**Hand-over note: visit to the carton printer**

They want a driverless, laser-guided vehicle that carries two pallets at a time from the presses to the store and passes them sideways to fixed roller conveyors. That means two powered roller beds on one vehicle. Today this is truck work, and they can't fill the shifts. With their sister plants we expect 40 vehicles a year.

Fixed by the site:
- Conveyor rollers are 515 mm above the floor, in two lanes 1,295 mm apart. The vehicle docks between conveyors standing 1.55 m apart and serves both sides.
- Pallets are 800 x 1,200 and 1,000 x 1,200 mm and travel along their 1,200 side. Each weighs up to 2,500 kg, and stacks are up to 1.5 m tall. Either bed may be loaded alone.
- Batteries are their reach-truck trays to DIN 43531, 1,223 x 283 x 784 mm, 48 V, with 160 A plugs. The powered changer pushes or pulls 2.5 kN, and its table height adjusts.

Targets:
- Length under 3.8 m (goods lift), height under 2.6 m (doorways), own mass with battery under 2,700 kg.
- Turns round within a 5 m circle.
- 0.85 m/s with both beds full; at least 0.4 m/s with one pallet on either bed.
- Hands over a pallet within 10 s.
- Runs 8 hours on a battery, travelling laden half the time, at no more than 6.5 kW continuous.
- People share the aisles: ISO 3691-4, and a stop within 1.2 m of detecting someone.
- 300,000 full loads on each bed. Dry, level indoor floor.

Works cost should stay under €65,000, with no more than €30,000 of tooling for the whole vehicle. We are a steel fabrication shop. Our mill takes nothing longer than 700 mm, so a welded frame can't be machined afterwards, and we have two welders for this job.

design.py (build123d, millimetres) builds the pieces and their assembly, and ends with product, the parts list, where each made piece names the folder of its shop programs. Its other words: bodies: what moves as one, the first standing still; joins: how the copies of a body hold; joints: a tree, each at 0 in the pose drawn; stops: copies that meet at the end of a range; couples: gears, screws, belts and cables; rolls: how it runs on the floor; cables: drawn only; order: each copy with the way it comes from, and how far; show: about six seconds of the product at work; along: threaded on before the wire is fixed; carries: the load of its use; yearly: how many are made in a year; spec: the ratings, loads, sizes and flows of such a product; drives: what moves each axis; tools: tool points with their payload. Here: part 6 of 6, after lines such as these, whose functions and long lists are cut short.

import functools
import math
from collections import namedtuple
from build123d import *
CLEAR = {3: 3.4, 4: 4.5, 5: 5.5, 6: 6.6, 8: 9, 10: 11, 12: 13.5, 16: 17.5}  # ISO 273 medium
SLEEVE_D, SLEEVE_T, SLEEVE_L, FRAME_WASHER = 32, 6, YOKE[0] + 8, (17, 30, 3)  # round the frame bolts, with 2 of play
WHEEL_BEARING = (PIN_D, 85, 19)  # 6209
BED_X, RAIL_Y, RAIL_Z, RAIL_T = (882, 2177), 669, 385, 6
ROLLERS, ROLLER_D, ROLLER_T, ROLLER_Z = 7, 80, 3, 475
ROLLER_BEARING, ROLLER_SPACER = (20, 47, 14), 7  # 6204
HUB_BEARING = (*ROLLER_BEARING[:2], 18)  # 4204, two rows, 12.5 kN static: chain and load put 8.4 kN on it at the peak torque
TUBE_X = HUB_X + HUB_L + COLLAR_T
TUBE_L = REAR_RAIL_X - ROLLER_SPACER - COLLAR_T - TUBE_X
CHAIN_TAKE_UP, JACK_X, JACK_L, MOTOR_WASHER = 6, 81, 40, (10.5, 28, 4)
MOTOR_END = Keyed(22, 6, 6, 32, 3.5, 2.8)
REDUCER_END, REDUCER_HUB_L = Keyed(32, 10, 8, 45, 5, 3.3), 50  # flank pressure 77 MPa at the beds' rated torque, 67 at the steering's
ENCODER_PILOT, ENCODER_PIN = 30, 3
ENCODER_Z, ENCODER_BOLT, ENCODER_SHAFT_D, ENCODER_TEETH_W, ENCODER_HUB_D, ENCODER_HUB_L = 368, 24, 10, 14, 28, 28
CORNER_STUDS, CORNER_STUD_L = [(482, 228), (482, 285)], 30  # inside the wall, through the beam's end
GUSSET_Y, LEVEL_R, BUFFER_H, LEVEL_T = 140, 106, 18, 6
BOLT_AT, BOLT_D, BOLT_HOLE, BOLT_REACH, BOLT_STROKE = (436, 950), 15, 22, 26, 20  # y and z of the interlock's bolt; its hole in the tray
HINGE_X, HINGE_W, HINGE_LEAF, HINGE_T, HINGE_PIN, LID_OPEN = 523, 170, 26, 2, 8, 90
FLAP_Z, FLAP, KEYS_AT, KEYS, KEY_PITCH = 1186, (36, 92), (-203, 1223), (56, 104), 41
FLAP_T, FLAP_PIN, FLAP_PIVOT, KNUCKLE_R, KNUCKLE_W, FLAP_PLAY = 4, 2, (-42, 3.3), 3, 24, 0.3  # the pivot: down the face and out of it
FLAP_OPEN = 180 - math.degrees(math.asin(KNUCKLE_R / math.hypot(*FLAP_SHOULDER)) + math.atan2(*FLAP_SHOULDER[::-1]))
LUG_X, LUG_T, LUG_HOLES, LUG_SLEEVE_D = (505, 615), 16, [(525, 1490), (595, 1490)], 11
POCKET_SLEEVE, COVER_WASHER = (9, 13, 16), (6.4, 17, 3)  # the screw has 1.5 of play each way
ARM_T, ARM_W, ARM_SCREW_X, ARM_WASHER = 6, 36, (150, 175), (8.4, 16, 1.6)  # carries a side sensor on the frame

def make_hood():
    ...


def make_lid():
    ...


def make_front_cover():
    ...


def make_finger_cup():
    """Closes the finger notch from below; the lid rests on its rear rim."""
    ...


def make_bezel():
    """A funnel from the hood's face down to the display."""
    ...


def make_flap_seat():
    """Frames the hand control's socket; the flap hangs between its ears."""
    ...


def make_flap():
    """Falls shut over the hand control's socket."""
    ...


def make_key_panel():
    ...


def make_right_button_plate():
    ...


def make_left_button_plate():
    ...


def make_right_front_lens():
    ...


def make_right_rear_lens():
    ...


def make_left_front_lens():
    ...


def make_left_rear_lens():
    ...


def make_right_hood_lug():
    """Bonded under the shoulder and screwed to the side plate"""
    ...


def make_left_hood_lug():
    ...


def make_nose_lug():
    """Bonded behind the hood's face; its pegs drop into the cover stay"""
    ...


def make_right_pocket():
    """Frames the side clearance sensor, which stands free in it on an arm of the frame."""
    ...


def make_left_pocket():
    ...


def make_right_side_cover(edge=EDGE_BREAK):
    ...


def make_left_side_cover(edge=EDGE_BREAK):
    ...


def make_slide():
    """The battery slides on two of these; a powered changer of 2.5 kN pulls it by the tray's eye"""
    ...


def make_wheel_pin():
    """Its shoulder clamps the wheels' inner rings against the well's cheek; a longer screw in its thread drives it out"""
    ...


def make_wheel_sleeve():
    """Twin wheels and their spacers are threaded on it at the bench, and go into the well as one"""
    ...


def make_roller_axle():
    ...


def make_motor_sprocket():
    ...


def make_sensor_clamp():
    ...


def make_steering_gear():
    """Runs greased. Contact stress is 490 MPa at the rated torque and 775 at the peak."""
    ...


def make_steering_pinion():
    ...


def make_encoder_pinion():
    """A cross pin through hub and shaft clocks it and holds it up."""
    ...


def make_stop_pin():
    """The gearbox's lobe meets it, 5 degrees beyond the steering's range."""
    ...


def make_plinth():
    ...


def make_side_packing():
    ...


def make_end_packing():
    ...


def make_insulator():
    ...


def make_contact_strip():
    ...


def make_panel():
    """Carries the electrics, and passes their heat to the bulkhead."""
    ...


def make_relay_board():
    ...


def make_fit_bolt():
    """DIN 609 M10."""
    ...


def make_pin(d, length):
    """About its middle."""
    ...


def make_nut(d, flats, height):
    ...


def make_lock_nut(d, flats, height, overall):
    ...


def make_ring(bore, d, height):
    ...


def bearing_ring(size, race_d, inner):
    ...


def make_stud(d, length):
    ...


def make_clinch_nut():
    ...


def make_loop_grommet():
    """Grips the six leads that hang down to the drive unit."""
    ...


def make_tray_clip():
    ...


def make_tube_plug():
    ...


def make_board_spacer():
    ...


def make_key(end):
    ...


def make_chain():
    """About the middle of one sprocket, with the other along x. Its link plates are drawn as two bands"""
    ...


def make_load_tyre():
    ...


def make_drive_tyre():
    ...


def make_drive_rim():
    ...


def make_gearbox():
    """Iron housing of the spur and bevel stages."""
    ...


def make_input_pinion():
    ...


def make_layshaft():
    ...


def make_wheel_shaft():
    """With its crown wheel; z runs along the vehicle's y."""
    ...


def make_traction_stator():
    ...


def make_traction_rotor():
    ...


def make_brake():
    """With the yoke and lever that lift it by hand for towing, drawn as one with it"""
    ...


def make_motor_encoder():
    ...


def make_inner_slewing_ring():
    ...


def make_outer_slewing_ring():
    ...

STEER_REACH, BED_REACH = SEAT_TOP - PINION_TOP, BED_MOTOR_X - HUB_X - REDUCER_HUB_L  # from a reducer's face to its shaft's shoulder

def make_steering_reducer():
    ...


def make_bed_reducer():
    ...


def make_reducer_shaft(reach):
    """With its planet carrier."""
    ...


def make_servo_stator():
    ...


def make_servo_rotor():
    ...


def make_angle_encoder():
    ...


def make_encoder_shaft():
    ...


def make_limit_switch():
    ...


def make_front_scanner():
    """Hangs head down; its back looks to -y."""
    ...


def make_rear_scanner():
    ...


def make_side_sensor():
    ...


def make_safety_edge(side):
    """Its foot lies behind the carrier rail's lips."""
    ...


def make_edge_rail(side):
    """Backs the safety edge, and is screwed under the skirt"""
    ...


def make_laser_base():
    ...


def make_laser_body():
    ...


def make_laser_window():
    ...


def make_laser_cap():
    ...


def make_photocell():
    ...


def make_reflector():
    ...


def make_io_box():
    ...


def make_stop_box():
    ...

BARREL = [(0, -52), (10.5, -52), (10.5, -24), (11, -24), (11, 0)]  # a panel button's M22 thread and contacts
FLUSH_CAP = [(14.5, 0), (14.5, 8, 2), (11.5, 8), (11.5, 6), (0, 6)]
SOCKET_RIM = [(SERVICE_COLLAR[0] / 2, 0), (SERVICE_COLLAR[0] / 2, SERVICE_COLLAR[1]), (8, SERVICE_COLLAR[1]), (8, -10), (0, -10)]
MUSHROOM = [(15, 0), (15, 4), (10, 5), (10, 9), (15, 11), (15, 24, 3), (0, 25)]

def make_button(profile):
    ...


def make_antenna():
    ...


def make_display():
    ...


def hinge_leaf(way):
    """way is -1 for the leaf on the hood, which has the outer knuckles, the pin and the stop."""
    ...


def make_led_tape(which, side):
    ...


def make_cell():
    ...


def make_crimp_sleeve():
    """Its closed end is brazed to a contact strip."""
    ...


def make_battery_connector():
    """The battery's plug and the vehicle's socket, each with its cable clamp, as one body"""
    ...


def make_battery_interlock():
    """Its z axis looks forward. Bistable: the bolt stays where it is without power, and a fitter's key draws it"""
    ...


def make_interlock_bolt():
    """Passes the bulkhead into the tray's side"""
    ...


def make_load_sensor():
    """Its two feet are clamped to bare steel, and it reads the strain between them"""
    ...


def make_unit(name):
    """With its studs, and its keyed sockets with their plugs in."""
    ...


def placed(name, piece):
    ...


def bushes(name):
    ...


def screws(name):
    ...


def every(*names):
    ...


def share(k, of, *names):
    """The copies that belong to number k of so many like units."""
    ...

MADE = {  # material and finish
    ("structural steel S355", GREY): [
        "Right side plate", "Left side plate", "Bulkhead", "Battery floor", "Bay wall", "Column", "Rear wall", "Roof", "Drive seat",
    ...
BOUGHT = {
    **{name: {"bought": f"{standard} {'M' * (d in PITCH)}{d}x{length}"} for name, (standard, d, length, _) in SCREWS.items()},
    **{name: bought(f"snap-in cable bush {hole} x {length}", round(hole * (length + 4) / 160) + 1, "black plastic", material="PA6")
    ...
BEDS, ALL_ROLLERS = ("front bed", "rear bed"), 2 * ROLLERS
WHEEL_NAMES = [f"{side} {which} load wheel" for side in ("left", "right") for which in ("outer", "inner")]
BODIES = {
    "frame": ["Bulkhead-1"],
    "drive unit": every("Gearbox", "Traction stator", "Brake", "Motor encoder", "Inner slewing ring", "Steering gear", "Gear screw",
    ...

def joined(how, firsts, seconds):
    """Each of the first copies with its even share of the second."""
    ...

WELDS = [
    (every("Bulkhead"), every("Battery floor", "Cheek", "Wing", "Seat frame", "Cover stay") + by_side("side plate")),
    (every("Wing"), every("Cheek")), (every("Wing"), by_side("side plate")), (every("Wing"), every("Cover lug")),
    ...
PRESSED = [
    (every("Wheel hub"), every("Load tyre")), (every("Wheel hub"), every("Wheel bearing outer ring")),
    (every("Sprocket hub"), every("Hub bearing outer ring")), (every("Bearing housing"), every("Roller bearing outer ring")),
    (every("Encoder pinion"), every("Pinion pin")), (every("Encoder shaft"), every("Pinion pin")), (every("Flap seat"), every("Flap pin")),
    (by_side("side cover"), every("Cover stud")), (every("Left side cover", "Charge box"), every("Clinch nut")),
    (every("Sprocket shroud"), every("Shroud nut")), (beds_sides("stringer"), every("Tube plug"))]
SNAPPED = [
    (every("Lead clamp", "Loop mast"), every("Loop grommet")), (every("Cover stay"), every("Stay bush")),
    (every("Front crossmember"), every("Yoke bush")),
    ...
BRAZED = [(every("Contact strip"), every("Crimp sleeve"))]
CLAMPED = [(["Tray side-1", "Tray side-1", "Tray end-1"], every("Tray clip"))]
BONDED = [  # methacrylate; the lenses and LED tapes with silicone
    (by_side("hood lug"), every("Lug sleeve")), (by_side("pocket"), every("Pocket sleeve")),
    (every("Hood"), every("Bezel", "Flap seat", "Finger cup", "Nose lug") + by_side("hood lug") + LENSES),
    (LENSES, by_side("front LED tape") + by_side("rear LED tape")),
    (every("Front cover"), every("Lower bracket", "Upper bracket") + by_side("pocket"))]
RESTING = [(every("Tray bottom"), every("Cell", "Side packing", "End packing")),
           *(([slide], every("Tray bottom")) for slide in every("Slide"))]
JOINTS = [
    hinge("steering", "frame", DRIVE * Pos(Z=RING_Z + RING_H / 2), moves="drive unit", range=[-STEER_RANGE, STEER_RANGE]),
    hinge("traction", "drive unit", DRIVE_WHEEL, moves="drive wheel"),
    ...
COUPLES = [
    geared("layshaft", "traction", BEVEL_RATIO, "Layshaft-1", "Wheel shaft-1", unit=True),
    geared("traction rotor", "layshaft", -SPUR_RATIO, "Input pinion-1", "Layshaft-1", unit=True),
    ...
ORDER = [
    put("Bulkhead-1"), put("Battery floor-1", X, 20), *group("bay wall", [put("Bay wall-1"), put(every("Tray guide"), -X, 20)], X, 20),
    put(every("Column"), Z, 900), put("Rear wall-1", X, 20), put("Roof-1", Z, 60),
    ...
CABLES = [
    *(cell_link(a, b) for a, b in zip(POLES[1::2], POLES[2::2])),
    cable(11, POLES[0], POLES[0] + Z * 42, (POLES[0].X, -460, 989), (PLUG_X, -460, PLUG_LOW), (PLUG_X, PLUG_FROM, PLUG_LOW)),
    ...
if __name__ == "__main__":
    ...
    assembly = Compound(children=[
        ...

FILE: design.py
        *placed("Roller axle", make_roller_axle()),  # Roller axle
        *placed("Motor sprocket", make_motor_sprocket()),  # Motor sprocket
        *placed("Stop pin", make_stop_pin()),  # Stop pin
        *placed("Steering gear", make_steering_gear()),  # Steering gear
        *placed("Wheel pin", make_wheel_pin()),  # Wheel pin
        *placed("Wheel sleeve", make_wheel_sleeve()),  # Wheel sleeve
        *placed("Steering pinion", make_steering_pinion()),  # Steering pinion
        *placed("Right side cover", make_right_side_cover()),  # Right side cover
        *placed("Left side cover", make_left_side_cover()),  # Left side cover
        *placed("Panel", make_panel()),  # Panel
        *placed("Sensor clamp", make_sensor_clamp()),  # Sensor clamp
        *placed("Plinth", make_plinth()),  # Plinth
        *placed("Contact strip", make_contact_strip()),  # Contact strip
        *placed("Insulator", make_insulator()),  # Insulator
        *placed("Slide", make_slide()),  # Slide
        *placed("Encoder pinion", make_encoder_pinion()),  # Encoder pinion
        *placed("Side packing", make_side_packing()),  # Side packing
        *placed("End packing", make_end_packing()),  # End packing
        *placed("Hood", make_hood()),  # Hood
        *placed("Lid", make_lid()),  # Lid
        *placed("Front cover", make_front_cover()),  # Front cover
        *placed("Finger cup", make_finger_cup()),  # Finger cup
        *placed("Flap", make_flap()),  # Flap
        *placed("Flap seat", make_flap_seat()),  # Flap seat
        *placed("Key panel", make_key_panel()),  # Key panel
        *placed("Right hood lug", make_right_hood_lug()),  # Right hood lug
        *placed("Left hood lug", make_left_hood_lug()),  # Left hood lug
        *placed("Nose lug", make_nose_lug()),  # Nose lug
        *placed("Bezel", make_bezel()),  # Bezel
        *placed("Right pocket", make_right_pocket()),  # Right pocket
        *placed("Left pocket", make_left_pocket()),  # Left pocket
        *placed("Right button plate", make_right_button_plate()),  # Right button plate
        *placed("Left button plate", make_left_button_plate()),  # Left button plate
        *placed("Right front lens", make_right_front_lens()),  # Right front lens
        *placed("Left front lens", make_left_front_lens()),  # Left front lens
        *placed("Right rear lens", make_right_rear_lens()),  # Right rear lens
        *placed("Left rear lens", make_left_rear_lens()),  # Left rear lens
        *placed("Relay board", make_relay_board()),  # Relay board
        *placed("Loop grommet", make_loop_grommet()),  # Loop grommet
        *placed("Crimp sleeve", make_crimp_sleeve()),  # Crimp sleeve
        *placed("Tube plug", make_tube_plug()),  # Tube plug
        *placed("Lug sleeve", make_ring(CLEAR[6], LUG_SLEEVE_D, LUG_T)),  # Lug sleeve
        *placed("Pocket sleeve", make_ring(*POCKET_SLEEVE)),  # Pocket sleeve
        *placed("Cover washer", make_ring(*COVER_WASHER)),  # Cover washer
        *placed("Cover stud", make_stud(6, 20)),  # Cover stud
        *placed("Corner stud", make_stud(8, CORNER_STUD_L)),  # Corner stud
        *placed("Corner nut", make_lock_nut(8, 13, 6.8, 9.2)),  # Corner nut
        *placed("Jack nut", make_nut(8, 13, 4)),  # Jack nut
        *placed("Frame washer", make_ring(*FRAME_WASHER)),  # Frame washer
        *placed("Arm washer", make_ring(*ARM_WASHER)),  # Arm washer
        *placed("Motor washer", make_ring(*MOTOR_WASHER)),  # Motor washer
        *placed("Pinion pin", make_pin(ENCODER_PIN, ENCODER_HUB_D)),  # Pinion pin
        *placed("Flap pin", make_pin(FLAP_PIN, FLAP[0])),  # Flap pin
        *placed("Tray clip", make_tray_clip()),  # Tray clip
        *placed("Cover nut", make_lock_nut(6, 10, 5.2, 7)),  # Cover nut

        *placed("Hinge nut", make_lock_nut(4, 7, 3.2, 5)),  # Hinge nut
        *placed("Rail nut", make_lock_nut(12, 18, 10.8, 14.4)),  # Rail nut
        *placed("Clinch nut", make_clinch_nut()),  # Clinch nut
        *placed("Shroud nut", make_clinch_nut()),  # Shroud nut
        *placed("Antenna nut", make_nut(12, 18, 6)),  # Antenna nut
        *placed("Switch nut", make_nut(12, 18, 6)),  # Switch nut
        *placed("Ring nut", make_ring(22, 29, 5)),  # Ring nut
        *placed("Board spacer", make_board_spacer()),  # Board spacer
        *placed("Key", make_key(MOTOR_END)),  # Key
        *placed("Reducer key", make_key(REDUCER_END)),  # Reducer key
        *placed("Hub bearing inner ring", bearing_ring(HUB_BEARING, 28.6, True)),  # Hub bearing inner ring
        *placed("Hub bearing outer ring", bearing_ring(HUB_BEARING, 28.6, False)),  # Hub bearing outer ring
        *placed("Roller bearing inner ring", bearing_ring(ROLLER_BEARING, 28.6, True)),  # Roller bearing inner ring
        *placed("Roller bearing outer ring", bearing_ring(ROLLER_BEARING, 28.6, False)),  # Roller bearing outer ring
        *placed("Wheel bearing inner ring", bearing_ring(WHEEL_BEARING, 58, True)),  # Wheel bearing inner ring
        *placed("Wheel bearing outer ring", bearing_ring(WHEEL_BEARING, 58, False)),  # Wheel bearing outer ring
        *placed("Load tyre", make_load_tyre()),  # Load tyre
        *placed("Chain", make_chain()),  # Chain
        *placed("Gearbox", make_gearbox()),  # Gearbox
        *placed("Input pinion", make_input_pinion()),  # Input pinion
        *placed("Layshaft", make_layshaft()),  # Layshaft
        *placed("Wheel shaft", make_wheel_shaft()),  # Wheel shaft
        *placed("Drive rim", make_drive_rim()),  # Drive rim
        *placed("Drive tyre", make_drive_tyre()),  # Drive tyre
        *placed("Traction stator", make_traction_stator()),  # Traction stator
        *placed("Traction rotor", make_traction_rotor()),  # Traction rotor
        *placed("Brake", make_brake()),  # Brake
        *placed("Motor encoder", make_motor_encoder()),  # Motor encoder
        *placed("Inner slewing ring", make_inner_slewing_ring()),  # Inner slewing ring
        *placed("Outer slewing ring", make_outer_slewing_ring()),  # Outer slewing ring
        *placed("Steering reducer", make_steering_reducer()),  # Steering reducer
        *placed("Steering shaft", make_reducer_shaft(STEER_REACH)),  # Steering shaft
        *placed("Steering stator", make_servo_stator()),  # Steering stator
        *placed("Steering rotor", make_servo_rotor()),  # Steering rotor
        *placed("Bed reducer", make_bed_reducer()),  # Bed reducer
        *placed("Bed shaft", make_reducer_shaft(BED_REACH)),  # Bed shaft
        *placed("Bed stator", make_servo_stator()),  # Bed stator
        *placed("Bed rotor", make_servo_rotor()),  # Bed rotor
        *placed("Angle encoder", make_angle_encoder()),  # Angle encoder
        *placed("Encoder shaft", make_encoder_shaft()),  # Encoder shaft
        *placed("Limit switch", make_limit_switch()),  # Limit switch
        *placed("Front scanner", make_front_scanner()),  # Front scanner
        *placed("Rear scanner", make_rear_scanner()),  # Rear scanner
        *placed("Side sensor", make_side_sensor()),  # Side sensor
        *placed("Left safety edge", make_safety_edge(-1)),  # Left safety edge
        *placed("Right safety edge", make_safety_edge(1)),  # Right safety edge
        *placed("Left edge rail", make_edge_rail(-1)),  # Left edge rail
        *placed("Right edge rail", make_edge_rail(1)),  # Right edge rail
        *placed("Laser base", make_laser_base()),  # Laser base
        *placed("Laser body", make_laser_body()),  # Laser body
        *placed("Laser window", make_laser_window()),  # Laser window
        *placed("Laser cap", make_laser_cap()),  # Laser cap
        *placed("Levelling buffer", make_ring(CLEAR[6], 24, BUFFER_H)),  # Levelling buffer
        *placed("Photocell", make_photocell()),  # Photocell
        *placed("Reflector", make_reflector()),  # Reflector
        *placed("IO box", make_io_box()),  # IO box
        *placed("Stop box", make_stop_box()),  # Stop box
        *placed("Stop box button", make_button([(0, 0), *MUSHROOM])),  # Stop box button
        *placed("Stop button", make_button(BARREL + MUSHROOM)),  # Stop button
        *placed("Reset button", make_button(BARREL + MUSHROOM)),  # Reset button
        *placed("Key button", make_button(BARREL + FLUSH_CAP)),  # Key button
        *placed("Power button", make_button(BARREL + FLUSH_CAP)),  # Power button
        *placed("Service socket", make_button(BARREL + SOCKET_RIM)),  # Service socket
        *placed("Antenna", make_antenna()),  # Antenna
        *placed("Display", make_display()),  # Display
        *placed("Fixed leaf", hinge_leaf(-1)),  # Fixed leaf
        *placed("Lid leaf", hinge_leaf(1)),  # Lid leaf
        *placed("Left front LED tape", make_led_tape("front", -1)),  # Left front LED tape
        *placed("Left rear LED tape", make_led_tape("rear", -1)),  # Left rear LED tape
        *placed("Right front LED tape", make_led_tape("front", 1)),  # Right front LED tape
        *placed("Right rear LED tape", make_led_tape("rear", 1)),  # Right rear LED tape
        *placed("Cell", make_cell()),  # Cell
        *placed("Battery connector", make_battery_connector()),  # Battery connector
        *placed("Battery interlock", make_battery_interlock()),  # Battery interlock
        *placed("Interlock bolt", make_interlock_bolt()),  # Interlock bolt
        *placed("Load sensor", make_load_sensor()),  # Load sensor
        *placed("Traction inverter", make_unit("Traction inverter")),  # Traction inverter
        *placed("Motor drive", make_unit("Motor drive")),  # Motor drive
        *placed("Converter", make_unit("Converter")),  # Converter
        *placed("Contactor", make_unit("Contactor")),  # Contactor
        *placed("Precharge unit", make_unit("Precharge unit")),  # Precharge unit
        *placed("Main fuse", make_unit("Main fuse")),  # Main fuse
        *placed("Computer", make_unit("Computer")),  # Computer
        *placed("Safety controller", make_unit("Safety controller")),  # Safety controller
        *placed("Sounder", make_unit("Sounder")),  # Sounder
        *bushes("Deck bush"),  # Deck bush
        *bushes("Wing bush"),  # Wing bush
        *bushes("Yoke bush"),  # Yoke bush
        *bushes("Duct bush"),  # Duct bush
        *bushes("Gantry bush"),  # Gantry bush
        *bushes("Photocell bush"),  # Photocell bush
        *bushes("Battery bush"),  # Battery bush
        *bushes("Stay bush"),  # Stay bush
        *bushes("Charging bush"),  # Charging bush
        *screws("Skirt bolt"),  # Skirt bolt
        *screws("Frame bolt"),  # Frame bolt
        *screws("Seat screw"),  # Seat screw
        *screws("Arm screw"),  # Arm screw
        *screws("Edge screw"),  # Edge screw
        *screws("Slide screw"),  # Slide screw
        *screws("Keeper screw"),  # Keeper screw
        *screws("Stop box screw"),  # Stop box screw
        *screws("Rear scanner screw"),  # Rear scanner screw
        *screws("Foot bolt"),  # Foot bolt
        *screws("Rail bolt"),  # Rail bolt
        *screws("Shroud screw"),  # Shroud screw
        *placed("Axle screw", make_fit_bolt()),  # Axle screw
        *screws("Bed motor screw"),  # Bed motor screw
        *screws("Jack screw"),  # Jack screw
        *screws("Hub screw"),  # Hub screw
        *screws("Chain cover screw"),  # Chain cover screw
        *screws("Clamp screw"),  # Clamp screw
        *screws("Rod set screw"),  # Rod set screw
        *screws("Photocell screw"),  # Photocell screw
        *screws("Stem screw"),  # Stem screw
        *screws("Reflector screw"),  # Reflector screw
        *screws("IO box screw"),  # IO box screw
        *screws("Wheel bolt"),  # Wheel bolt
        *screws("Gear screw"),  # Gear screw
        *screws("Motor screw"),  # Motor screw
        *screws("Ring screw"),  # Ring screw
        *screws("Reducer screw"),  # Reducer screw
        *screws("Encoder screw"),  # Encoder screw
        *screws("Lead clamp screw"),  # Lead clamp screw
        *screws("Stop pin screw"),  # Stop pin screw
        *screws("Bumper screw"),  # Bumper screw
        *screws("Corner screw"),  # Corner screw
        *screws("Front scanner screw"),  # Front scanner screw
        *screws("Hanger screw"),  # Hanger screw
        *screws("Gantry screw"),  # Gantry screw
        *screws("Levelling screw"),  # Levelling screw
        *screws("Laser screw"),  # Laser screw
        *screws("Lock screw"),  # Lock screw
        *screws("Interlock screw"),  # Interlock screw
        *screws("Load sensor screw"),  # Load sensor screw
        *screws("Connector screw"),  # Connector screw
        *screws("Charge box screw"),  # Charge box screw
        *screws("Insulator screw"),  # Insulator screw
        *screws("Strip screw"),  # Strip screw
        *screws("Panel screw"),  # Panel screw
        *screws("Unit screw"),  # Unit screw
        *screws("Board screw"),  # Board screw
        *screws("Cover screw"),  # Cover screw
        *screws("Cover peg"),  # Cover peg
        *screws("Side sensor screw"),  # Side sensor screw
        *screws("Hood screw"),  # Hood screw
        *screws("Display screw"),  # Display screw
        *screws("Hinge screw"),  # Hinge screw
    ])

product = {
    "name": "Laser-guided conveyor vehicle with two roller beds",
    "yearly": 40,
    "pieces": {**{name: {"folder": name.lower().replace(" ", "_"), "material": material, "finish": finish}
                  for (material, finish), names in MADE.items() for name in names}, **BOUGHT},
    "bodies": BODIES,
    "joins": [join for how, pairs in (("weld", WELDS), ("press", PRESSED), ("snap", SNAPPED), ("braze", BRAZED), ("glue", BONDED),
                                      ("clamp", CLAMPED), ("rests", RESTING))
              for firsts, seconds in pairs for join in joined(how, firsts, seconds)],
    "joints": JOINTS,
    "stops": [{"joint": "lid", "at": 0, "between": ["Lid-1", "Finger cup-1"]},
              {"joint": "lid", "at": LID_OPEN, "between": ["Lid leaf-1", "Fixed leaf-1"]},
              *({"joint": "interlock", "at": at, "between": ["Interlock bolt-1", "Battery interlock-1"]} for at in (0, BOLT_STROKE)),
              *({"joint": "flap", "at": at, "between": ["Flap-1", "Flap seat-1"]} for at in (0, FLAP_OPEN))],
    "couples": COUPLES,
    "drives": [
        {"joint": "steering", "by": every("Steering stator", "Steering rotor"), "rated": 350, "peak": 870, "speed": 100},
        {"joint": "traction", "by": every("Traction stator", "Traction rotor"), "rated": 550, "peak": 1200, "speed": 325, "brake": True},
        *({"joint": bed, "by": share(k, 2, "Bed stator", "Bed rotor"), "rated": 130, "peak": 260, "speed": 275, "brake": True}
          for k, bed in enumerate(BEDS)),
        {"joint": "interlock", "by": every("Battery interlock", "Interlock bolt"), "rated": 150, "peak": 300, "speed": 35}],
    "tools": [{"on": share(k, 2, "Roller axle")[ROLLERS // 2], "at": [x + TUBE_X + TUBE_L / 2, 0, ROLLER_Z + ROLLER_D / 2],
               "payload_kg": 2500} for k, x in enumerate(BED_X)],
    "carries": [{"on": share(k, 2, "Roller tube"), "newtons": 24500} for k in (0, 1)],
    "rolls": {"along": [-1, 0, 0], "wheels": [["traction", "Drive tyre-1"],
            *([name, tyre] for name, tyre in zip(WHEEL_NAMES, every("Load tyre")))], "driven_by": "traction"},
    "cables": CABLES,
    "order": ORDER,
    "show": [
        {"move": {"traction": -360}, "seconds": 1.6}, {"move": {"steering": 90}, "seconds": 1}, {"move": {"steering": 0}, "seconds": 1},
        {"light": True, "seconds": 0.4},
        {"move": {"front bed": 400, "rear bed": -400}, "seconds": 2, "steady": True}],
    "spec": {"grams": 2300000, "volts": 48, "watts": 6500, "run_hours": 8, "size": [3454, 1388, 2322]}}
